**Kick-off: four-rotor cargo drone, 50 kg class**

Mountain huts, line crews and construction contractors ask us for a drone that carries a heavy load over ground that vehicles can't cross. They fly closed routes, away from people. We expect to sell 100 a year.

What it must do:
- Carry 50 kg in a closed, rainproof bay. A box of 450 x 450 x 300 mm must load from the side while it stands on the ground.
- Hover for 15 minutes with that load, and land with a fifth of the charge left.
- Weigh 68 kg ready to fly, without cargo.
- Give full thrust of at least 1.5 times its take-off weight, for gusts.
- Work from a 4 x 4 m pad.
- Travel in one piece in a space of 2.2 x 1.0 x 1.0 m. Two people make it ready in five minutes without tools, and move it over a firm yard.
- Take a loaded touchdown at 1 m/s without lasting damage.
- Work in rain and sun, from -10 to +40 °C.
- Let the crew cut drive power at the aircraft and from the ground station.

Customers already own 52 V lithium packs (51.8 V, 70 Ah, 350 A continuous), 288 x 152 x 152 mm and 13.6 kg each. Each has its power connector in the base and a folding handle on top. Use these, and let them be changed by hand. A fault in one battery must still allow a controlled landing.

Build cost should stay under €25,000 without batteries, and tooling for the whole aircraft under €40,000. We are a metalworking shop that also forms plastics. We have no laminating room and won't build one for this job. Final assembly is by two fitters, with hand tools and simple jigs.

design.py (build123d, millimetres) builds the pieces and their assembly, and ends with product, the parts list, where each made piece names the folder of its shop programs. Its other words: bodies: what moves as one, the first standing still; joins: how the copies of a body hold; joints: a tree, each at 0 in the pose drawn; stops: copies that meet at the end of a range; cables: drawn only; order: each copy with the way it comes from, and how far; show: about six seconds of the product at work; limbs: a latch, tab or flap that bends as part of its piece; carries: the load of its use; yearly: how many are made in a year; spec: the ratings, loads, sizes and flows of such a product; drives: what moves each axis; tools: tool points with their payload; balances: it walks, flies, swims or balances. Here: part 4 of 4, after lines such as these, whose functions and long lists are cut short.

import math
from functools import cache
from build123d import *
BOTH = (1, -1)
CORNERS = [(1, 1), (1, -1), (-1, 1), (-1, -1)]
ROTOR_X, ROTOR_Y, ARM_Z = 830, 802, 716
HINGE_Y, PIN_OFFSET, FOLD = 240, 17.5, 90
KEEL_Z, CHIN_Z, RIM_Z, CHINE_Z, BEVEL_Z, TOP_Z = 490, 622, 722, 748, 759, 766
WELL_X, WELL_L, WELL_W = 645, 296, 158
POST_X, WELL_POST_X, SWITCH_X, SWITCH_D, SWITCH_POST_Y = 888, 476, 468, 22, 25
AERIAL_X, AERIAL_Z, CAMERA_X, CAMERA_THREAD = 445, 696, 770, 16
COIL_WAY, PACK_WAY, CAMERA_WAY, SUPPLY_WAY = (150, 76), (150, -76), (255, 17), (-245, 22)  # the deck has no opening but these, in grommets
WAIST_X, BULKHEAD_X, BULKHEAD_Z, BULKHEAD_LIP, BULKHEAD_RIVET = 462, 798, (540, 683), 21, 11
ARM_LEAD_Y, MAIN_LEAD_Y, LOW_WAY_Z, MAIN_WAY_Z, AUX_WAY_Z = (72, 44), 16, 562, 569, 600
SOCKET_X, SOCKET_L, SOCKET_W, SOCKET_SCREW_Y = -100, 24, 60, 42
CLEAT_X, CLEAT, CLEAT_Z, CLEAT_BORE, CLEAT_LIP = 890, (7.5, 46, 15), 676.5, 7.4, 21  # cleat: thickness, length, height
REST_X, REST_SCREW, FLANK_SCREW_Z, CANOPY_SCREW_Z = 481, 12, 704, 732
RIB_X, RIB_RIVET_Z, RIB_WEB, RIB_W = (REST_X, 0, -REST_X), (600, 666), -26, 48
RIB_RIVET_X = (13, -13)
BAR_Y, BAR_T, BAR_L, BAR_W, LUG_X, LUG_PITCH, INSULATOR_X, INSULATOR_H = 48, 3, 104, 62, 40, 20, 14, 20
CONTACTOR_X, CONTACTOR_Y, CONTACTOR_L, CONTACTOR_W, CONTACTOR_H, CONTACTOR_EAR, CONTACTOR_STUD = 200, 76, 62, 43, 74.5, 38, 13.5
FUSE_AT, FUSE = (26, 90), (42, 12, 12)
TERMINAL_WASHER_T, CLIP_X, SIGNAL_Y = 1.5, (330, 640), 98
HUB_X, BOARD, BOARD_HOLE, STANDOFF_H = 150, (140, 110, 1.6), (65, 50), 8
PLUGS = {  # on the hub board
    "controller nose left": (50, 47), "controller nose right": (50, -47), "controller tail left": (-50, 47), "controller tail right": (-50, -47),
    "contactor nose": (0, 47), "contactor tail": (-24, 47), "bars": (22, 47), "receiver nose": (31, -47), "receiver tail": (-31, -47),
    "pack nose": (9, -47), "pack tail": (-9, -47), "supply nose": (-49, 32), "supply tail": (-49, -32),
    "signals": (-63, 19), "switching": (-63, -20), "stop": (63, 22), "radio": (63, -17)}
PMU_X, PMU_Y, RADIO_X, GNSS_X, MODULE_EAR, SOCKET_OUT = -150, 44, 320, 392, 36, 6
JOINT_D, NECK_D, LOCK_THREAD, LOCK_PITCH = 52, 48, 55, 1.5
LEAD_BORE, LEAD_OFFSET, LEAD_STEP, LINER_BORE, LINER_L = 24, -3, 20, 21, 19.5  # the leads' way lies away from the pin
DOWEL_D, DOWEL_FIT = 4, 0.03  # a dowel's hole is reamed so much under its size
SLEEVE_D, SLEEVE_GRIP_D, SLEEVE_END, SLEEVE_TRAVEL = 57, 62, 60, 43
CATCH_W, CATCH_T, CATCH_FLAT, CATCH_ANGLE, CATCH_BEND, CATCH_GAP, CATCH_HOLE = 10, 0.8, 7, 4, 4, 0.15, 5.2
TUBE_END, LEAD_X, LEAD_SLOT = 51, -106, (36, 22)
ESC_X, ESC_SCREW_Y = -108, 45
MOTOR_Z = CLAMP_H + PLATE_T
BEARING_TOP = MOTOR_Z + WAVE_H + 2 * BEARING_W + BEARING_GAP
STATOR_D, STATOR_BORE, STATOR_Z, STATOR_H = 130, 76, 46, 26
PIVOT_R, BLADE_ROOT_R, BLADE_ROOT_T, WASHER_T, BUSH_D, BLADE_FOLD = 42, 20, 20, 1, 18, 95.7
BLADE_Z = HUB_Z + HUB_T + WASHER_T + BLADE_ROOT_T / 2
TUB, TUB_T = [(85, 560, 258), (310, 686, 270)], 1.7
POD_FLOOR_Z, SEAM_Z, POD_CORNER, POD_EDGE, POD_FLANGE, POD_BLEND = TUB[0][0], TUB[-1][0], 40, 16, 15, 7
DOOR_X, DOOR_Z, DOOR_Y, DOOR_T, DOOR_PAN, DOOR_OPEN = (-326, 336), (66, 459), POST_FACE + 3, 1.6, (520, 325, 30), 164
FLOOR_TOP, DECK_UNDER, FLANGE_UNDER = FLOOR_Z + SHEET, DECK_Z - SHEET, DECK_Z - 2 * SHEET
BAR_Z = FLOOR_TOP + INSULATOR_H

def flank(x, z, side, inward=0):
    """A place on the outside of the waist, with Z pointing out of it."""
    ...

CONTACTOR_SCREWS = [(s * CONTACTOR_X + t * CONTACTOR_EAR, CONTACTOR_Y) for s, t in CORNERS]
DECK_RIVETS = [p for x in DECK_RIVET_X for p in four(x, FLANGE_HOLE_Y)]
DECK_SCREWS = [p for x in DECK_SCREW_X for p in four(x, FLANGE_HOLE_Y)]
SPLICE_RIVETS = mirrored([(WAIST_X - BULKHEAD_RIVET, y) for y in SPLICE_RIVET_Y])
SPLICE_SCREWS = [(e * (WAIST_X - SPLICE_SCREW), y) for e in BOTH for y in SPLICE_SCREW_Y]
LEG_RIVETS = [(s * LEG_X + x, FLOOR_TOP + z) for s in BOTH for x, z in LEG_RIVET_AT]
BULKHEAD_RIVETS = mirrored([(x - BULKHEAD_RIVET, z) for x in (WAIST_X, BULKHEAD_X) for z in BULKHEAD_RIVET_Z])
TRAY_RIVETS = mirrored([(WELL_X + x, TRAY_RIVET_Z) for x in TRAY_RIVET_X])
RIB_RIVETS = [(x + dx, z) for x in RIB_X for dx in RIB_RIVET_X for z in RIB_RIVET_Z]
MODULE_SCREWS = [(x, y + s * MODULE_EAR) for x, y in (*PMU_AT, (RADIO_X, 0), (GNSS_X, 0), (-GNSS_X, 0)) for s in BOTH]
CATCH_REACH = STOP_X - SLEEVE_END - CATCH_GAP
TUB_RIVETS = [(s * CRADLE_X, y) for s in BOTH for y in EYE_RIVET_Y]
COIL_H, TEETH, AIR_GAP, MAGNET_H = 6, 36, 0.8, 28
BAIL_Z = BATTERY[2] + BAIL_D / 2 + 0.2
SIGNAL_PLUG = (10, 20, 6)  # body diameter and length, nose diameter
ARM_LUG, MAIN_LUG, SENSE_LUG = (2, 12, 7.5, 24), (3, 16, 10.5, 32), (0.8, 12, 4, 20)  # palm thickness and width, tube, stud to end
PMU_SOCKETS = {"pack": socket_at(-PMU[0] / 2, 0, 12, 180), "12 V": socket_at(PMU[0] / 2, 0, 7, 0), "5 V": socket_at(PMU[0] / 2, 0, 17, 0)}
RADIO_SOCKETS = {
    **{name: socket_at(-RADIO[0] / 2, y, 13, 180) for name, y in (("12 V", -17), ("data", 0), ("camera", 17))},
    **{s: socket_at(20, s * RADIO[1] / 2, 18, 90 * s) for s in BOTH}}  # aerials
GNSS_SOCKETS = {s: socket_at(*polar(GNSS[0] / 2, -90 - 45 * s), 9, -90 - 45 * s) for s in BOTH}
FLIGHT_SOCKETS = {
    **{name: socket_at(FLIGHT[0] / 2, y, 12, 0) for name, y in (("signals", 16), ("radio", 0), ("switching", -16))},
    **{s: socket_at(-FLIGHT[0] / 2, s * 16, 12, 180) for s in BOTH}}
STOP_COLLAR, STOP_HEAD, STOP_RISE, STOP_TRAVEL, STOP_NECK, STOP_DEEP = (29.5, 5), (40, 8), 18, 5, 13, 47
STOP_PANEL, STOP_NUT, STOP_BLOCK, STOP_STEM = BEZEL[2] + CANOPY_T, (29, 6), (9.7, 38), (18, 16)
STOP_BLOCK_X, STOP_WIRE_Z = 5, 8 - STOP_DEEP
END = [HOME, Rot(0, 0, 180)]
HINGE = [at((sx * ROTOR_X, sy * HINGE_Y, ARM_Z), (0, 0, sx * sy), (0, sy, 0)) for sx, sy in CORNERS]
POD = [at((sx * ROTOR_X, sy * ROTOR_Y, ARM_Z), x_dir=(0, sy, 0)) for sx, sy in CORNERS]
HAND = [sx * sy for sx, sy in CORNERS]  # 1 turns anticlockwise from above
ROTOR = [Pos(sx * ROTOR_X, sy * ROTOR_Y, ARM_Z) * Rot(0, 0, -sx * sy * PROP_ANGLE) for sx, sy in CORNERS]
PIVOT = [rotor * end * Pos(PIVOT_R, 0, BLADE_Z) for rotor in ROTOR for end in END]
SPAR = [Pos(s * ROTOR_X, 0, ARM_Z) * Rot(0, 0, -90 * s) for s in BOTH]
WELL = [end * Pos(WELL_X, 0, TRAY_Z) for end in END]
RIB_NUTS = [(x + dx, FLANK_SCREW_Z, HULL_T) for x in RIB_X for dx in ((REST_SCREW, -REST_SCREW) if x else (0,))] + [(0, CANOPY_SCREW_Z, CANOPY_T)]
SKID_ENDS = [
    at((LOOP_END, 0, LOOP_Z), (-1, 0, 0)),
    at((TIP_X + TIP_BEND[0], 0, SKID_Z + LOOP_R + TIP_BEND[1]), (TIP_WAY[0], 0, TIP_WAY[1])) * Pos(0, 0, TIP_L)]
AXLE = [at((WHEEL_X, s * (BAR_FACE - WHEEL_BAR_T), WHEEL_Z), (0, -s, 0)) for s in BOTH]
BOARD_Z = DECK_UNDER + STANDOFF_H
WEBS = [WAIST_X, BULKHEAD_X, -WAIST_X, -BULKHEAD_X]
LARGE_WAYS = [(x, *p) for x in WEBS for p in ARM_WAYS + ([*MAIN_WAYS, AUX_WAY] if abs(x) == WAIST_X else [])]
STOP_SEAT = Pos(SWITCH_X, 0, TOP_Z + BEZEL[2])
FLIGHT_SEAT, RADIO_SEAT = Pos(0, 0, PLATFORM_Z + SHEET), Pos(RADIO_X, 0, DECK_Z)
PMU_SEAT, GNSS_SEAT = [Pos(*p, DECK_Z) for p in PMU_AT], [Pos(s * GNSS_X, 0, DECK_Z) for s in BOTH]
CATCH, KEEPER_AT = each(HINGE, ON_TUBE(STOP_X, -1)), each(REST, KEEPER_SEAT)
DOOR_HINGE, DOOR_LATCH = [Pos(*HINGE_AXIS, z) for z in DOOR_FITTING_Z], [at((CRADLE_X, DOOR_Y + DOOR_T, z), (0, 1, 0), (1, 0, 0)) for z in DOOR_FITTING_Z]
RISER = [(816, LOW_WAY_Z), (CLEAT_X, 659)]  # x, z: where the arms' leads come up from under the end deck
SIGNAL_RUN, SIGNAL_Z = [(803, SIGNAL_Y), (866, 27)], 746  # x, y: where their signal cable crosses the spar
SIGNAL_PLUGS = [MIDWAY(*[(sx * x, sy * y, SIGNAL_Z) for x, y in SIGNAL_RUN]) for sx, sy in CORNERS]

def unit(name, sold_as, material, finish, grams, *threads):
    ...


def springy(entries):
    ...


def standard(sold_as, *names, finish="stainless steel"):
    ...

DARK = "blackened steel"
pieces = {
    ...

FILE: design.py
    **standard("ISO7380 M5x8", "Deck screw", "Bracket screw", "Socket screw", "Root screw", "Knuckle screw", "Flank screw", finish=DARK), **standard("ISO7380 M5x10", "Rest screw"),
    **standard("ISO7380 M5x12", "Post screw", "Canopy screw"), **standard("ISO7380 M5x12", "Well screw", finish=DARK),
    **standard("ISO7380 M5x20", "Keeper screw", "Cleat screw", finish=DARK),
    **springy(unit("Keeper washer", "wave spring washer 10 x 6 x 0.2, 1.2 high when free, 30 N", "spring steel", DARK, 0.1)),
    **standard("ISO7380 M5x50", "Hub screw", finish=DARK), **standard("ISO7380 M6x50", "Blade screw", finish=DARK),
    **standard("ISO7380 M6x8", "Insulator screw"), **standard("ISO7380 M6x12", "Terminal screw"), **standard("ISO7380 M6x10", "Busbar screw"), **standard("ISO7380 M8x25", "Hanger screw"),
    **standard("ISO4762 M5x10", "Contactor screw"), **standard("ISO4762 M5x65", "Spar screw", "Pod screw"),
    **standard("ISO4762 M5x45", "Skid screw", finish=DARK), **standard("ISO4762 M5x14", "Wheel bar screw", finish=DARK),
    **standard("ISO4762 M6x55", "Leg screw"), **standard("ISO7380 M6x16", "Spacer screw", "Cradle screw", finish=DARK), **standard("ISO4762 M6x16", "Bow screw"),
    **standard("ISO7040 M5", "Skid nut", "Keeper nut", finish=DARK), **standard("ISO7040 M10", "Axle nut", finish=DARK), **standard("ISO4035 M8", "Aerial nut"),
    **standard("ISO7040 M6", "Blade nut", finish=DARK),
    **standard(f"ISO2338 {DOWEL_D}x6", "Clamp dowel"),
}


def names(piece, count, group=0, before=0):
    """The copies of a piece in one of several like groups."""
    return [f"{piece}-{before + group * count + k + 1}" for k in range(count)]


def xyz(place, *point):
    return [round(v, 2) for v in (place * Pos(*point or (0, 0, 0))).position]


def way(place, *direction):
    return [round(v, 4) for v in (place * Pos(*direction)).position - place.position]


def put(these, direction, travel):
    return {"put": [these] if isinstance(these, str) else these, "from": list(direction), "travel": travel}


def back(direction):
    return [-v for v in direction]


ABOVE, BELOW, LEFT, RIGHT, FORE, AFT = (0, 0, 1), (0, 0, -1), (0, 1, 0), (0, -1, 0), (1, 0, 0), (-1, 0, 0)
STATION = ["nose left", "nose right", "tail left", "tail right"]
UNSCREWED, POSTS = 360 * SLEEVE_TRAVEL / LOCK_PITCH, ["Latch post-1", "Cradle post-1", "Hinge post-1", "Cradle post-2"]
bodies, joins, joints, stops, drives, limbs = {"frame": []}, [], [], [], [], []
arm_steps, propeller_steps, rest_steps = [], [], []
blade_count = {1: 0, -1: 0}

for k, station in enumerate(STATION):
    one, two, quad = (lambda piece: f"{piece}-{k + 1}"), (lambda piece: names(piece, 2, k)), (lambda piece: names(piece, 4, k))
    arm, rotor, out, up = f"arm {station}", f"rotor {station}", way(POD[k], 1, 0, 0), way(HINGE[k], 0, 0, 1)
    clamps, clamp_dowel = names("Tube clamp", 2, k, 4), f"Clamp dowel-{k + 3}"
    outers, inners, liners = two("Bearing outer"), two("Bearing inner"), two("Lead liner")
    catch, keeper, fore, endways = f"catch {station}", f"keeper {station}", way(CATCH[k], 0, 0, 1), (CORNERS[k][0], 0, 0)
    bodies[arm] = [
        *map(one, ("Arm knuckle", "Hinge pin", "Lock catch", "Arm tube", "Tube trim", "Pod plate", "Pod cover", "Speed controller", "Stator carrier", "Stator", "Wave washer")),
        *two("Knuckle screw"), *two("Controller screw"), *outers, *quad("Pod screw"), *quad("Cover screw"), *clamps, clamp_dowel, liners[0]]
    bodies[f"sleeve {station}"], bodies[keeper] = [one("Lock sleeve")], [one("Arm keeper")]
    bodies[rotor] = [
        *map(one, ("Motor shaft", "Support ring", "Tab washer", "Shaft nut", "Motor bell", "Magnet ring", "Inner spacer", "Bell spacer", "Propeller hub", "Hub cap")),
        *inners, *quad("Hub screw"), *quad("Blade washer"), *[c for piece in ("Blade bush", "Blade shim", "Disc spring", "Blade screw", "Blade nut") for c in two(piece)]]
    joins += [
        [one("Arm root"), f"Spar-{k // 2 + 1}", "glue"], [one("Arm knuckle"), one("Arm tube"), "glue"], [one("Hinge pin"), one("Arm knuckle"), "press"],
        [liners[0], one("Arm knuckle"), "press"], [liners[1], one("Arm root"), "press"], [one("Tube trim"), one("Arm tube"), "glue"], [one("Spar trim"), f"Spar-{k // 2 + 1}", "glue"],
        [one("Motor shaft"), one("Motor bell"), "press"], [one("Stator"), one("Stator carrier"), "glue"], [one("Magnet ring"), one("Motor bell"), "glue"], [clamp_dowel, clamps[0], "press"],
        *[[c, one("Arm tube"), "clamp"] for c in clamps], [outers[1], one("Stator carrier"), "glue"], *[[c, one("Motor shaft"), "press"] for c in inners],
        *[[c, f"Leg arch-{k // 2 + 1}", "glue"] for c in (one("Foot"), one("Leg clamp"), f"Leg clamp-{k + 5}")],
        [one("Skid plug"), f"Skid-{k // 2 + 1}", "press"], [one("Post plug"), POSTS[k], "press"], [one("Stub plug"), one("Cradle stub"), "press"],
        [one("Cable clip"), "Deck-1", "glue"], [f"Cable clip-{k + 5}", f"End deck-{k // 2 + 1}", "glue"],
        [one("Battery strap"), f"Battery-{k // 2 + 1}", "tie"], [one("Well guide"), f"End deck-{k // 2 + 1}", "glue"], [one("Cleat nut"), f"End deck-{k // 2 + 1}", "press"],
        *[[c, f"Cradle beam-{k // 2 + 1}", "weld"] for c in (POSTS[k], one("Cradle stub"), *names("Cradle rail", 3)[k % 2::2])], [one("Cradle lug"), POSTS[k], "weld"]]  # TIG
    limbs.append({"name": catch, "of": one("Lock catch"), "box": [[-CATCH_REACH - 1, -CATCH_W, -1], [-CATCH_FLAT, CATCH_W, CATCH_W]],
                  "at": xyz(CATCH[k], -CATCH_FLAT, 0, 0), "axis": way(CATCH[k], 0, -1, 0), "range": [0, CATCH_ANGLE]})
    joints += [
        {"name": f"fold {station}", "type": "hinge", "on": "frame", "moves": arm, "at": xyz(HINGE[k], 0, PIN_OFFSET, 0), "axis": up, "range": [0, FOLD],
         "after": {catch: CATCH_ANGLE, f"lock {station}": UNSCREWED}, "holds_by": [one("Arm knuckle"), one("Arm root")]},  # the sleeve draws them together; folded, the keeper holds it
        {"name": f"lock {station}", "type": "screw", "on": arm, "moves": f"sleeve {station}", "at": xyz(HINGE[k]), "axis": out, "pitch": LOCK_PITCH,
         "range": [0, UNSCREWED], "after": {catch: CATCH_ANGLE}, "comes_out": True},  # it leaves its thread after ten turns, and slides on to the knuckle's screws
        {"name": rotor, "type": "hinge", "on": arm, "moves": rotor, "at": xyz(POD[k], 0, 0, BEARING_TOP), "axis": [0, 0, HAND[k]]},
        {"name": keeper, "type": "hinge", "on": "frame", "moves": keeper, "at": xyz(KEEPER_AT[k]), "axis": way(KEEPER_AT[k], 0, 0, -1),
         "holds_by": [one("Keeper washer"), one("Arm keeper")]}]
    stops += [{"joint": f"fold {station}", "at": 0, "between": [one("Arm knuckle"), one("Arm root")]},
              {"joint": f"fold {station}", "at": FOLD, "between": [one("Arm tube"), one("Arm rest")]}]
    drives.append({"joint": rotor, "by": [one("Stator"), one("Magnet ring")], "rated": 22, "peak": 43, "speed": 14400, "brake": False})
    blades = names("Blade CCW" if HAND[k] > 0 else "Blade CW", 2, blade_count[HAND[k]])
    blade_count[HAND[k]] += 1
    for j, copy in enumerate(blades):
        name, turn = f"blade {station} {j + 1}", -CORNERS[k][1] * BOTH[j]  # a positive angle folds it toward the body
        bodies[name] = [copy]
        joints.append({"name": name, "type": "hinge", "on": rotor, "moves": name, "at": xyz(PIVOT[2 * k + j]), "axis": [0, 0, turn],
                       "range": [-BLADE_FOLD, BLADE_FOLD], "holds_by": [quad("Blade washer")[2 * j + 1], copy]})
        stops += [{"joint": name, "at": s * BLADE_FOLD, "between": [copy, one("Propeller hub")]} for s in BOTH]
    arm_steps += [
        {"group": f"bell {station}", "steps": [{"put": [one("Motor bell")]}, put(one("Magnet ring"), BELOW, 40), put(one("Motor shaft"), ABOVE, 85), put(one("Bell spacer"), BELOW, 65)]},
        {"group": f"motor {station}", "steps": [
            {"put": [one("Stator carrier")]}, put(one("Stator"), ABOVE, 50), put([outers[1], inners[1]], BELOW, 55),
            put(one("Inner spacer"), BELOW, 45), put([outers[0], inners[0]], BELOW, 20), put(f"@bell {station}", ABOVE, 70), put([one("Support ring"), one("Wave washer")], BELOW, 15),
            put(one("Tab washer"), BELOW, 15), put(one("Shaft nut"), BELOW, 15), put(one("Pod plate"), BELOW, 15), put(one("Speed controller"), ABOVE, 70), put(two("Controller screw"), BELOW, 15)]},
        {"group": arm, "steps": [{"put": [one("Arm knuckle")]}, put(liners[0], back(out), 35), put(one("Arm tube"), out, 80)]},
        put(liners[1], out, 35), put(f"@{arm}", out, 60), put(one("Hinge pin"), up, 45), put(one("Lock sleeve"), out, 660),
        put(one("Lock catch"), fore, 15), put(two("Knuckle screw")[0], back(fore), 15), put(two("Knuckle screw")[1], fore, 15), put(one("Tube trim"), ABOVE, 15),
        put(clamps[1], out, 110), put(clamps[0], out, 25), put(clamp_dowel, way(POD[k], 0, -1, 0), 20), put(f"@motor {station}", ABOVE, 30),
        put(quad("Pod screw"), BELOW, 70), put(one("Pod cover"), BELOW, 70), put(quad("Cover screw"), BELOW, 80),
        put(one("Signal plug"), way(SIGNAL_PLUGS[k], 0, 0, 1), 14), *[put(half, endways, 15) for half in two("Lead cleat")], put(one("Cleat screw"), endways, 25)]
    propeller_steps += [
        {"group": f"propeller {station}", "steps": [
            {"put": [one("Propeller hub")]}, put(two("Blade bush"), ABOVE, 35), put(quad("Blade washer")[::2], ABOVE, 35), put(blades, ABOVE, 35),
            *[put(these, ABOVE, 15) for these in (quad("Blade washer")[1::2], two("Blade shim"), two("Disc spring"), one("Hub cap"))],
            put(two("Blade screw"), ABOVE, 55), put(two("Blade nut"), BELOW, 15)]},
        put(f"@propeller {station}", ABOVE, 20), put(quad("Hub screw"), ABOVE, 55)]
    outward, side = way(KEEPER_AT[k], 0, 0, 1), (0, CORNERS[k][1], 0)
    rest_steps += [
        {"group": f"rest {station}", "steps": [
            {"put": [one("Arm rest")]}, put(one("Arm keeper"), outward, 10), put(one("Keeper washer"), outward, 10), put(one("Keeper screw"), outward, 25),
            put(one("Keeper nut"), back(outward), 10)]},
        put(f"@rest {station}", side, 20), put(two("Rest screw"), way(flank(0, FLANK_SCREW_Z, side[1]), 0, 0, 1), 85)]

gear_steps = []
for k, side in enumerate(("left", "right")):
    wheel, out, inward = f"wheel {side}", (0, BOTH[k], 0), (0, -BOTH[k], 0)
    saddles, skid = names("Skid clamp", 5, k), f"Skid-{k + 1}"
    bodies[wheel] = [f"Wheel centre-{k + 1}", f"Wheel tread-{k + 1}"]
    joints.append({"name": wheel, "type": "hinge", "on": "frame", "moves": wheel, "at": xyz(AXLE[k]), "axis": [0, 1, 0]})
    joins.append([f"Axle circlip-{k + 1}", f"Wheel axle-{k + 1}", "clamp"])
    joins += [[c, skid, "clamp"] for c in saddles]  # an open saddle that presses the tube on the leg or the wheel bar
    gear_steps += [
        put(skid, out, 30), *[put(plug, way(end, 0, 0, 1), 20) for plug, end in zip(names("Skid plug", 2, k), SKID_ENDS)],
        put(f"Wheel bar-{k + 1}", inward, 30), put(saddles, out, 30), put(names("Skid screw", 6, k) + names("Wheel bar screw", 4, k), out, 50),
        put(names("Skid spacer", 6, k), inward, 50), put(names("Skid nut", 6, k), inward, 15), put(f"Wheel axle-{k + 1}", inward, 30), put(f"Axle nut-{k + 1}", out, 20),
        put(bodies[wheel], inward, 50), put(f"Axle shim-{k + 1}", inward, 10), put(f"Axle circlip-{k + 1}", inward, 10)]

FLANGE_NUTS, FLOOR_NUTS = names("Frame nut", len(DECK_SCREWS)), names("Frame nut", len(CONTACTOR_SCREWS), before=len(DECK_SCREWS))
DECK_FIXINGS, DECK_GROMMETS = names("Deck nut", len(MODULE_SCREWS) + 4) + names("Standoff", 4), names("Small grommet", 3) + names("Large grommet", 2, before=len(LARGE_WAYS))
joins += [
    *[[c, "Trough-1", "press"] for c in FLANGE_NUTS + FLOOR_NUTS], *[[c, "Deck-1", "press"] for c in DECK_FIXINGS], *[[c, "Deck-1", "snap"] for c in DECK_GROMMETS],
    *[[c, f"Busbar-{k + 1}", "press"] for k in (0, 1) for c in names("Busbar nut", 6, k)],
    *[[c, f"Waist bulkhead-{k + 1}", "press"] for k in (0, 1) for c in names("Splice nut", 3, k)], *[[f"Clamp dowel-{k + 1}", f"Tube clamp-{2 * k + 1}", "press"] for k in (0, 1)],
    *[[c, f"Spar-{k + 1}", "clamp"] for k in (0, 1) for c in names("Tube clamp", 2, k)], ["Flight controller-1", "Avionics tray-1", "glue"],  # adhesive pad
    ["Fuse holder-1", "Trough-1", "glue"], ["Cargo tub-1", "Cargo lid-1", "glue"], *[["Door seal-1", c, "glue"] for c in ("Cargo tub-1", "Cargo lid-1")],
    *[["Cradle rail-4", c, "weld"] for c in POSTS[1::2]],
    *[join for k in (1, 2) for join in (
        [f"Lid bow-{k}", "Cargo lid-1", "glue"], [f"Well collar-{k}", f"End deck-{k}", "glue"], [f"Terminal cap-{k}", f"Contactor-{k}", "clamp"],
        [f"Latch socket-{k}", "Latch post-1", "press"], [f"Latch cup-{k}", "Cargo door-1", "snap"])]]

at_end = lambda piece, x: f"{piece}-{1 + (x < 0)}"
RIVETED = {  # what each rivet is upset over
    "Wall rivet": 2 * ([("Trough-1", at_end("Waist bulkhead" if abs(x) < WAIST_X else "Bulkhead", x)) for x, _ in BULKHEAD_RIVETS]
                       + [("Trough-1", at_end("Battery tray", x)) for x, _ in TRAY_RIVETS]),
    "Deck rivet": [(at_end("End deck", x), "Trough-1") for x, _ in DECK_RIVETS] + [(at_end("End deck", x), at_end("Waist bulkhead", x)) for x, _ in SPLICE_RIVETS],
    "Floor rivet": [("Trough-1", at_end("Waist bulkhead", x)) for x, _ in SPLICE_RIVETS],
    "Bracket rivet": [("Trough-1", f"Leg bracket-{1 + side + 2 * (x < 0)}") for side in (0, 1) for x, _ in LEG_RIVETS],
    "Door rivet": [("Cargo door-1", f"Hinge flap-{k // 2 + 1}") for k in range(4)], "Hinge rivet": [(f"Hinge leaf-{k // 2 + 1}", "Hinge post-1") for k in range(4)],
    "Rib rivet": [(rib, "Trough-1") for rib in names("Shell rib", 6) for _ in RIB_RIVET_X * len(RIB_RIVET_Z)],
    "Tub rivet": [(f"Strap eye-{k // 2 + 1}", at_end("Cradle beam", x)) for k, (x, _) in enumerate(TUB_RIVETS)]}
joins += [[f"{rivet}-{k + 1}", sheet, "stake"] for rivet, stacks in RIVETED.items() for k, stack in enumerate(stacks) for sheet in stack]

bodies["door"] = ["Cargo door-1", *names("Hinge flap", 2), *names("Door rivet", 4), *names("Latch cup", 2)]
UNLATCHED = {"lower latch": 90, "upper latch": 90}
joints.append({"name": "door", "type": "hinge", "on": "frame", "moves": "door", "at": xyz(DOOR_HINGE[0]), "axis": [0, 0, 1], "range": [0, DOOR_OPEN], "after": UNLATCHED, "holds_by": "hand"})
stops += [{"joint": "door", "at": 0, "between": ["Latch cup-1", "Latch socket-1"]}, {"joint": "door", "at": DOOR_OPEN, "between": ["Cargo door-1", "Leg arch-2"]}]
for k, (latch, turn) in enumerate(UNLATCHED.items()):
    bodies[latch] = [f"Latch stud-{k + 1}"]
    joints.append({"name": latch, "type": "hinge", "on": "door", "moves": latch, "at": xyz(DOOR_LATCH[k]), "axis": list(LEFT), "range": [0, turn],
                   "holds_by": [f"Latch stud-{k + 1}", f"Latch cup-{k + 1}"]})
for k, well in enumerate(WELL):
    bail = f"bail {('nose', 'tail')[k]}"
    bodies[bail] = [f"Battery bail-{k + 1}"]
    joints.append({"name": bail, "type": "hinge", "on": "frame", "moves": bail, "at": xyz(well, 0, 0, BAIL_Z), "axis": way(well, 0, -1, 0), "range": [0, 180], "holds_by": "hand"})

bodies["stop button"] = ["Stop knob-1"]
joints.append({"name": "stop button", "type": "slide", "on": "frame", "moves": "stop button", "at": xyz(STOP_SEAT, 0, 0, STOP_RISE), "axis": [0, 0, -1],
               "range": [0, STOP_TRAVEL], "holds_by": ["Stop knob-1", "Stop switch-1"]})

bulkhead_steps = []
for k, web in enumerate(WEBS):
    grommets = [f"Large grommet-{n + 1}" for n, p in enumerate(LARGE_WAYS) if p[0] == web]
    waist, out = abs(web) == WAIST_X, FORE if web > 0 else AFT
    sheet = at_end("Waist bulkhead" if waist else "Bulkhead", web)
    joins += [[c, sheet, "snap"] for c in grommets]
    bulkhead_steps += [{"group": f"bulkhead {k + 1}", "steps": [{"put": [sheet]}, put(grommets, out, 10)]}, put(f"@bulkhead {k + 1}", ABOVE, 160)]
rib_steps = [[], []]
for k, s in enumerate(BOTH):
    for rib, rib_x in zip(names("Shell rib", 3, k), RIB_X):
        nuts = [(nut, z) for nut, (x, z, _) in zip(names("Rib nut", len(RIB_NUTS), k), RIB_NUTS) if abs(x - rib_x) <= REST_SCREW]
        joins += [[nut, rib, "press"] for nut, _ in nuts]
        rib_steps[k] += [{"group": rib.lower(), "steps": [{"put": [rib]}, *[put(nut, way(flank(0, z, s), 0, 0, -1), 10) for nut, z in nuts]]}, put(f"@{rib.lower()}", (0, s, 0), 40)]
wall_rivets = len(BULKHEAD_RIVETS + TRAY_RIVETS)
order = [
    {"put": ["Trough-1"]}, put(FLOOR_NUTS, BELOW, 10), put(names("Floor bracket", 4) + names("Leg bracket", 4), ABOVE, 160),
    *[put(names("Bracket screw", 4, k) + names("Bracket rivet", len(LEG_RIVETS), k), out, 15) for k, out in enumerate((LEFT, RIGHT))],
    put("Cable gland-1", ABOVE, 20), put("Camera post-1", BELOW, 20), *bulkhead_steps, put(names("Floor rivet", len(SPLICE_RIVETS)), BELOW, 15),
    *[step for k in (0, 1) for step in (
        {"group": f"tray {k + 1}", "steps": [
            {"put": [f"Battery tray-{k + 1}"]}, put(f"Battery socket-{k + 1}", ABOVE, 30), put(names("Socket screw", 2, k), BELOW, 15)]},
        put(f"@tray {k + 1}", ABOVE, 140))],
    *[put(names("Wall rivet", wall_rivets, k), out, 15) for k, out in enumerate((LEFT, RIGHT))], put(FLANGE_NUTS, BELOW, 10),
    *[{"put": names("Splice nut", 3, k), "path": [[0, 0, -10], way(end, -40, 0, 0), [0, 0, 40]]} for k, end in enumerate(END)],
    *[step for k, out in enumerate((LEFT, RIGHT)) for step in (*rib_steps[k], put(names("Rib rivet", len(RIB_RIVETS), k), out, 15))],
    put([*names("Insulator", 4), *names("Guard pillar", 4), "Fuse holder-1"], ABOVE, 160), put(names("Insulator screw", 4) + names("Guard screw", 4), BELOW, 15),
    *[step for k in (0, 1) for step in (
        {"group": f"busbar {k + 1}", "steps": [{"put": [f"Busbar-{k + 1}"]}, put(names("Busbar nut", 6, k), BELOW, 10)]}, put(f"@busbar {k + 1}", ABOVE, 140))],
    put("Sense lug-1", ABOVE, 15), put(names("Busbar screw", 4), ABOVE, 15), put(names("Contactor", 2), ABOVE, 160), put(names("Contactor screw", 4), ABOVE, 85),
    put(names("Hanger post", 4), BELOW, 10), put(names("Hanger screw", 4), ABOVE, 30),
    *[step for k, posts in enumerate(((1, 2, 3), (4, 5))) for step in (
        {"group": f"end deck {k + 1}", "steps": [
            {"put": [f"End deck-{k + 1}"]}, put(names("Cleat nut", 2, k), way(END[k], -1, 0, 0), 10),
            put([f"Canopy post-{n}" for n in posts], ABOVE, 10), put([f"Post screw-{n}" for n in posts], BELOW, 30),
            *[put(guide, way(END[k] * end, -1, 0, 0), 15) for guide, end in zip(names("Well guide", 2, k), END)]]},
        put(f"@end deck {k + 1}", ABOVE, 80))],
    put(names("Deck rivet", len(DECK_RIVETS + SPLICE_RIVETS)), ABOVE, 15), put(names("Well collar", 2), ABOVE, 15),
    *[step for k, spar in enumerate(SPAR) for step in (
        {"group": f"spar {k + 1}", "steps": [
            {"put": [f"Spar-{k + 1}"]}, put(f"Tube clamp-{2 * k + 1}", way(spar, 1, 0, 0), 65), put(f"Tube clamp-{2 * k + 2}", way(spar, -1, 0, 0), 65),
            put(f"Clamp dowel-{k + 1}", way(spar, 0, -1, 0), 20), put(names("Spar trim", 2, k), way(spar, 0, 1, 0), 15)]},
        put(f"@spar {k + 1}", ABOVE, 40))],
    put(names("Nut bar", 4), BELOW, 20), put(names("Spar screw", 8), ABOVE, 70), put(names("Signal socket", 4), ABOVE, 20),
    *[step for k, hinge in enumerate(HINGE) for step in (
        put(f"Arm root-{k + 1}", way(hinge, 1, 0, 0), 75), put(f"Root screw-{2 * k + 1}", way(hinge, 0, 1, 0), 15), put(f"Root screw-{2 * k + 2}", way(hinge, 0, -1, 0), 15))],
    *arm_steps,  # each arm's leads are drawn through to the bars before their lugs are crimped on
    put(names("Arm lug", 8) + names("Main lug", 8), ABOVE, 20), put(names("Terminal washer", 16), ABOVE, 15), put(names("Terminal screw", 16), ABOVE, 20),
    put([*names("Terminal cap", 2), "Busbar guard-1"], ABOVE, 120), put(names("Guard screw", 4, 1), ABOVE, 15),
    {"group": "deck", "steps": [{"put": ["Deck-1"]}, put(DECK_FIXINGS, BELOW, 12), put(DECK_GROMMETS, ABOVE, 10)]},
    put("@deck", ABOVE, 80), put(names("Deck screw", len(DECK_SCREWS + SPLICE_SCREWS)) + names("Cable clip", 8), ABOVE, 15),
    put(names("Damper", 4), ABOVE, 10), put("Avionics tray-1", ABOVE, 10), put(names("Damper screw", 4), ABOVE, 10),
    put(["Flight controller-1", "Hub board-1", "Radio-1", *names("Power module", 2), *names("GNSS receiver", 2)], ABOVE, 30),
    put(names("Board screw", 4) + names("Module screw", len(MODULE_SCREWS)), ABOVE, 15),
    {"group": "hull", "steps": [
        {"put": ["Hull-1"]},
        *[step for k, s in enumerate(BOTH) for step in (
            put(f"Aerial-{k + 1}", way(flank(0, AERIAL_Z, s), 0, 0, 1), 15), put(f"Aerial nut-{k + 1}", way(flank(0, AERIAL_Z, s), 0, 0, -1), 12))]]},
    put("@hull", BELOW, 300), put("Camera-1", BELOW, 20),
    *rest_steps,
    *[step for k in (0, 1) for step in (
        {"group": f"legs {k + 1}", "steps": [
            {"put": [f"Leg arch-{k + 1}"]}, put(names("Leg clamp", 2, k), ABOVE, 25), put(names("Leg clamp", 2, k, 4), BELOW, 25), put(names("Leg sleeve", 4, k), ABOVE, 10)]},
        put(f"@legs {k + 1}", BELOW, 60))],
    put(names("Leg screw", 8), BELOW, 60), put(names("Foot", 4), BELOW, 45), *gear_steps,
    {"group": "lid", "steps": [
        {"put": ["Cargo lid-1"]}, put(names("Lid bow", 2), BELOW, 200),
        *[step for k, out in enumerate((LEFT, RIGHT)) for step in (put(names("Cradle spacer", 4)[k::2], out, 40), put(names("Spacer screw", 4)[k::2], back(out), 20))]]},
    put("@lid", BELOW, 500), put(names("Bow screw", 4), BELOW, 45),
    {"group": "tub", "steps": [
        {"put": ["Cradle beam-1"]}, put(names("Cradle rail", 3) + names("Cradle stub", 2), ABOVE, 40), put("Cradle beam-2", AFT, 40), put(names("Cradle stub", 2, 1), AFT, 40),
        put(POSTS, ABOVE, 40), put(["Cradle rail-4", *names("Cradle lug", 4)], ABOVE, 40), put(names("Post plug", 4), ABOVE, 45),
        put(names("Stub plug", 2), FORE, 20), put(names("Stub plug", 2, 1), AFT, 20), put(names("Latch socket", 2), LEFT, 20),
        put("Cargo tub-1", ABOVE, 300), put(names("Strap eye", 4), ABOVE, 10), put(names("Tub rivet", 8), ABOVE, 15)]},
    put("@tub", BELOW, 400), *[put(names(piece, 4)[k::2], out, 20) for piece in ("Cradle washer", "Cradle screw") for k, out in enumerate((LEFT, RIGHT))],
    put("Door seal-1", LEFT, 30),
    {"group": "door", "steps": [{"put": ["Cargo door-1"]}, put(names("Hinge leaf", 2) + names("Hinge flap", 2), LEFT, 30), put(names("Door rivet", 4), RIGHT, 15)]},
    put("@door", LEFT, 50), put(names("Hinge rivet", 4), AFT, 15),
    *[{**put([f"Latch stud-{k + 1}", f"Latch cup-{k + 1}"], LEFT, 30), "turn": {"at": xyz(place), "axis": list(LEFT), "angle": 90}} for k, place in enumerate(DOOR_LATCH)],
    {"group": "canopy", "steps": [
        {"put": ["Canopy-1"]}, put("Stop bezel-1", ABOVE, 10), put(["Stop switch-1", "Stop knob-1"], ABOVE, 25), put("Switch nut-1", BELOW, 50), put("Stop contacts-1", BELOW, 50)]},
    put("@canopy", ABOVE, 70), put([*names("Canopy washer", 2), "Well washer-1"], ABOVE, 10), put([*names("Canopy screw", 2), "Well screw-1"], ABOVE, 20),
    *[put(f"Flank screw-{2 * j + k + 1}", way(flank(0, z, s), 0, 0, 1), 20) for j, z in enumerate((FLANK_SCREW_Z, CANOPY_SCREW_Z)) for k, s in enumerate(BOTH)],
    *propeller_steps, *[put([f"Battery-{k}", f"Battery bail-{k}"], ABOVE, 200) for k in (1, 2)],
    {"put": names("Battery strap", 4), "in_place": "threaded"}, put(names("Strap buckle", 4), ABOVE, 15),
]


# ---------------------------------------------------------------- Harness

def lead(d, colour, *corners):
    """A cable along straight runs, joined by bends of 3.2 diameters' radius. Beyond a hinge it moves with the arm."""
    points = [Vector(corner) for corner in corners]
    runs = [(b - a).normalized() for a, b in zip(points, points[1:])]
    route = [(points[0], runs[0])]
    for corner, a, b in zip(points[1:], runs, runs[1:]):
        half, r = math.radians(a.get_angle(b)) / 2, 3.2 * d
        if half < 0.05:
            route.append((corner, a))
        else:
            middle = corner + (b - a).normalized() * r * (1 / math.cos(half) - 1)
            route += [(corner - a * r * math.tan(half), a), (middle, (a + b).normalized()), (corner + b * r * math.tan(half), b)]
    body = lambda p: f"arm {STATION[2 * (p.X < 0) + (p.Y < 0)]}" if abs(p.Y) > HINGE_Y else "frame"
    return {"d": d, "finish": f"{colour} rubber",
            "through": [[body(p), [round(v, 2) for v in p], [round(v, 4) for v in run]] for p, run in [*route, (points[-1], runs[-1])]]}

def plug(name, rise):
    """The first two corners of a cable that leaves the hub board."""
    x, y = PLUGS[name]
    return [(HUB_X + x, y, z) for z in (BOARD_Z + BOARD[2], rise)]


def port(seat, socket, straight=16):
    """The first two corners of a cable that leaves a module's socket."""
    return [(seat * socket * Pos(0, 0, SOCKET_OUT + out)).position for out in (0, straight)]


def ends(place, length):
    """Where the cables end on a mated plug: at its socket, and at the plug."""
    return [(place * Pos(0, 0, z)).position for z in (-length, length)]


def down_arm(sx, sy, y, hinge, above, swing, pod_x):
    """In through the spar's slot and the hinge, along the tube in waves that give the 40 mm which folding takes, and up into the speed controller.
    hinge is the lead's place inboard of the axis and above it; the power leads keep 25 from the pin."""
    waves = [(SLACK_Y + SLACK_STEP * k, swing * BOTH[k % 2], above) for k in range(6)]
    run = [
        *[(along, *hinge) for along in (y, HINGE_Y - 8, HINGE_Y + 8, HINGE_Y + LEAD_STEP + 10)], (SLACK_Y - SLACK_END, hinge[0], above), *waves,
        (waves[-1][0] + SLACK_END, 0, above), (ROTOR_Y + pod_x, 0, above), (ROTOR_Y + pod_x, 0, MOTOR_Z)]
    return [(sx * (ROTOR_X - inboard), sy * along, ARM_Z + z) for along, inboard, z in run]


SLACK_Y, SLACK_STEP, SLACK_END = 391, 47, 29
MAIN_Z, STUD_Z = BAR_Z + BAR_T + MAIN_LUG[2] / 2, FLOOR_TOP + CONTACTOR_H + MAIN_LUG[2] / 2
SOCKET_FACE, LUG_MOUTH, CONTACTOR_FACE = WELL_X + SOCKET_X - SOCKET_L / 2 + 1, LUG_X + ARM_LUG[3], CONTACTOR_Y - CONTACTOR_W / 2
POLE = {1: "red", -1: "black"}


def through_deck(name, way, dx, dy, rise):
    """The first corners of a cable from the hub board, down through its place in a grommet of the deck."""
    return [*plug(name, rise), *[(way[0] + dx, way[1] + dy, z) for z in (rise, 668)]]


# 12 V rail, 3 A: two power modules of 8 A, each on its own pack's auxiliary output (fused in the pack at 5 A), joined by ideal diodes on the hub
#   board, so that either carries it all. Each contactor's coil (0.5 A) has a 2 A fuse and one of the stop button's two contacts.
# Starting: the flight controller reads both packs' voltages and their BMS. A relay charges the speed controllers' 12 mF from the auxiliary
#   outputs through 47 ohm, for 3 s, by a lead that has a 2 A fuse at the plus bar. Each contactor has a closing pulse of its own, holds
#   itself in by its auxiliary contact, and reports that. The flight controller closes them only on packs within 0.5 V of each other and a
#   bus within 3 V, and arms only when both report closed.
# Stopping: the button opens both coils and the relay, so cuts all four drives, and tells the flight controller. From afar, the radio's
#   switched output or the flight controller, each alone, opens a transistor in series with each coil. Neither's release closes anything.
#   The crew's hand-held unit works the same output from beside the discs. A lost link opens nothing in flight; before take-off the flight
#   controller then opens both coils.
# Accessories: the radio and its fan (1.3 A) and the camera (0.4 A, by way of the radio) have a 3 A fuse; the hub board's 5 V converter for
#   both receivers (0.4 A) has a 1 A fuse.
# Flight controller, with its inertial units: 5 V, 1 A, straight from both power modules.
# Signals: each speed controller has its own PWM and telemetry wires. One CAN line runs from receiver to receiver and one from pack to pack,
#   each with 120 ohm at both ends, and a stub of 0.1 m to the flight controller. Each kind of lead has a plug that fits no other socket.
# Each arm's three cables share a braided sleeve in the spar and in the tube, and the camera's has one in its post; they are not drawn
FUSE_Z, SENSE_Z = FLOOR_TOP + FUSE[2] / 2, BAR_Z + BAR_T + SENSE_LUG[2] / 2
cables = [
    *[lead(5, "grey", *plug(name, 714.5), *port(FLIGHT_SEAT, FLIGHT_SOCKETS[name])[::-1]) for name in ("signals", "switching")],
    lead(4, "grey", *plug("radio", 716), (240, -17, 716), *port(RADIO_SEAT, RADIO_SOCKETS["12 V"])[::-1]),
    lead(4, "grey", *port(FLIGHT_SEAT, FLIGHT_SOCKETS["radio"]), (100, 0, 738), (225, 0, 738), *port(RADIO_SEAT, RADIO_SOCKETS["data"])[::-1]),
    lead(4, "grey", *port(RADIO_SEAT, RADIO_SOCKETS["camera"], 24), (*CAMERA_WAY, 640), (330, 0, 620),
         *[(x, 0, z) for x, z in ((380, AUX_WAY_Z + 4), (490, AUX_WAY_Z + 4), (505, 548), (700, 548), (735, 575), (CAMERA_X, 575), (CAMERA_X, KEEL_Z + 10))]),
    lead(2.5, "red", *[(-INSULATOR_X, y, z) for y, z in ((BAR_Y + SENSE_LUG[3], SENSE_Z), (78, SENSE_Z), (FUSE_AT[1], FUSE_Z))], (FUSE_AT[0] - FUSE[0] / 2, FUSE_AT[1], FUSE_Z)),
    lead(2.5, "red", *through_deck("bars", COIL_WAY, 3, 3, 724), (110, 92, 640), (110, 88, FUSE_Z), (68, 85, FUSE_Z), *[(FUSE_AT[0] + FUSE[0] / 2 + dx, FUSE_AT[1], FUSE_Z) for dx in (5, 0)]),
    *[lead(3, "black", *port(RADIO_SEAT, RADIO_SOCKETS[s], 36), *[flank(AERIAL_X, AERIAL_Z, s, deep).position for deep in (50, 9)]) for s in BOTH]]
for e, end, module_seat, gnss_seat in zip(BOTH, ("nose", "tail"), PMU_SEAT, GNSS_SEAT):
    stud, main_y, bar_mouth, coil_x = CONTACTOR_STUD + MAIN_LUG[3], BAR_Y + LUG_PITCH, e * (LUG_X + MAIN_LUG[3]), e * (CONTACTOR_X - 12)
    receiver, block_z, stop = plug(f"receiver {end}", 730), STOP_SEAT.position.Z + STOP_WIRE_Z, [(x, y + e * 6, z) for x, y, z in plug("stop", 745)]
    from_socket = lambda side: [(e * x, side * MAIN_LEAD_Y, MAIN_WAY_Z) for x in (SOCKET_FACE, WAIST_X - 32)]
    auxiliary = lambda y: [(e * x, y, z) for x, z in ((SOCKET_FACE, MAIN_WAY_Z), (497, MAIN_WAY_Z), (483, AUX_WAY_Z - 2), (420, AUX_WAY_Z - 2))]
    cables += [
        lead(11, "red", *from_socket(1), (e * 300, CONTACTOR_Y, STUD_Z), (e * (CONTACTOR_X + stud), CONTACTOR_Y, STUD_Z)),
        lead(11, "red", (e * (CONTACTOR_X - stud), CONTACTOR_Y, STUD_Z), (e * 137, CONTACTOR_Y, STUD_Z), (e * 90, main_y, MAIN_Z), (bar_mouth, main_y, MAIN_Z)),
        lead(11, "black", *from_socket(-1), (e * 380, -20, 590), (e * 250, -main_y, 590), (e * 130, -main_y, MAIN_Z), (bar_mouth, -main_y, MAIN_Z)),
        lead(4, "grey", *auxiliary(4.2), *[(SUPPLY_WAY[0], e * SUPPLY_WAY[1], z) for z in (AUX_WAY_Z + 12 * (e < 0), 701)], *port(module_seat, PMU_SOCKETS["pack"], 24)[::-1]),
        lead(4, "grey", *through_deck(f"pack {end}", PACK_WAY, 3 * e, 0, 716), (PACK_WAY[0] + e * 30, -50, 635), (e * 340, -20, 635), *auxiliary(-4.2)[::-1]),
        lead(4, "grey", *port(module_seat, PMU_SOCKETS["12 V"]), (-60, e * 58, 696), (40, e * 58, 696), (68, e * 46, 730), *plug(f"supply {end}", 730)[::-1]),
        lead(3, "grey", *port(module_seat, PMU_SOCKETS["5 V"], 10), *port(FLIGHT_SEAT, FLIGHT_SOCKETS[e], 10)[::-1]),
        lead(4, "yellow", *through_deck(f"contactor {end}", COIL_WAY, 2 * e - 2, -1 - 2 * e, 716), *[(coil_x, 28, z) for z in (645, 582)], (coil_x, CONTACTOR_FACE, 582)),
        lead(4, "yellow", *stop, (300, *stop[1][1:]), *[(x, e * STOP_BLOCK_X, block_z) for x in (420, SWITCH_X - STOP_BLOCK[1] / 2)]),
        lead(4, "grey", *receiver, (receiver[0][0], -76, 730), (e * 230, -76, 730), (e * 290, -76, 698), *port(gnss_seat, GNSS_SOCKETS[e], 40)[::-1])]
for k, ((sx, sy), station, pod) in enumerate(zip(CORNERS, STATION, POD)):
    signal, far_y, (outer, inner) = plug(f"controller {station}", 716), -sy * (BAR_Y - LUG_PITCH), ARM_LEAD_Y
    from_bars = [
        [(sx * x, sy * y, LOW_WAY_Z) for x, y in ((LUG_MOUTH, BAR_Y), (260, BAR_Y), (330, outer))],
        [(sx * LUG_MOUTH, far_y, LOW_WAY_Z), (sx * 90, far_y, LOW_WAY_Z), (sx * 135, 0, LOW_WAY_Z + sy * 8),
         *[(sx * x, sy * y, LOW_WAY_Z) for x, y in ((185, inner - 8), (270, inner - 8), (340, inner))]]]
    for j, (y, above, pod_x) in enumerate(((outer, 4.2, LEAD_X - 3), (inner, -4.2, LEAD_X + 6))):
        riser = [(sx * x, sy * y, z) for x, z in (*RISER, (CLEAT_X, ARM_Z + above))]
        cables.append(lead(8, POLE[sy * BOTH[j]], *from_bars[j], *riser, *down_arm(sx, sy, y, (-7.5, above), above, 23, pod_x)))
    (at_socket, at_plug), (near, far) = ends(SIGNAL_PLUGS[k], SIGNAL_PLUG[1]), [(sx * x, sy * y, SIGNAL_Z) for x, y in SIGNAL_RUN]
    cables += [
        lead(4, "grey", *signal, (signal[0][0], sy * SIGNAL_Y, 716), *[(x, sy * SIGNAL_Y, 692) for x in (signal[0][0] + sx * 60, sx * 765)], near, at_socket),
        lead(4, "grey", at_plug, far, (*far[:2], ARM_Z), *down_arm(sx, sy, SIGNAL_RUN[1][1], (1, 0), 11.5, 17, LEAD_X - 13)),
        *[lead(6.5, colour, *[xyz(pod, x, y, z) for x, z in ((ESC_X + 26, 34), (-63, 34), (-54, STATOR_Z - COIL_H))]) for y, colour in ((-9, "blue"), (0, "yellow"), (9, "orange"))]]


def all_four(joint, value):
    return {joint.format(station): value for station in STATION}


def all_blades(angle):
    return {**all_four("blade {} 1", angle), **all_four("blade {} 2", angle)}


product = {
    "name": "Industrial transport quadcopter",
    "yearly": 100,
    "pieces": pieces, "bodies": bodies, "joins": joins, "joints": joints, "stops": stops, "limbs": limbs, "drives": drives, "cables": cables, "order": order,
    "tools": [{"on": "Cargo tub-1", "at": [0, 0, POD_FLOOR_Z + TUB_T], "payload_kg": 50}],
    "carries": [{"on": ["Cargo tub-1"], "newtons": 490}],
    "balances": True,  # it flies
    "show": [
        {"move": {**all_four("catch {}", CATCH_ANGLE), **UNLATCHED}, "seconds": 0.2},
        {"move": {**all_blades(85), **all_four("lock {}", UNSCREWED)}, "seconds": 0.6},
        {"move": {**all_four("fold {}", FOLD), "door": 110}, "seconds": 1},
        {"move": all_four("keeper {}", 90), "seconds": 0.3},
        {"move": all_four("keeper {}", 0), "seconds": 0.3},
        {"move": {**all_four("fold {}", 0), "door": 0}, "seconds": 1},
        {"move": {**all_blades(0), **all_four("lock {}", 0)}, "seconds": 0.6},
        {"move": {**all_four("catch {}", 0), **dict.fromkeys(UNLATCHED, 0)}, "seconds": 0.2},
        {"move": all_four("rotor {}", 2160), "seconds": 2.5, "steady": True}],
    "spec": {
        "grams": 68000,
        "volts": 52,
        "loads": [{"on": f"Propeller hub-{k + 1}", "newtons": 578, "way": [0, 0, 1], "at": xyz(ROTOR[k], 0, 0, BLADE_Z)} for k in range(4)]},  # full thrust
}
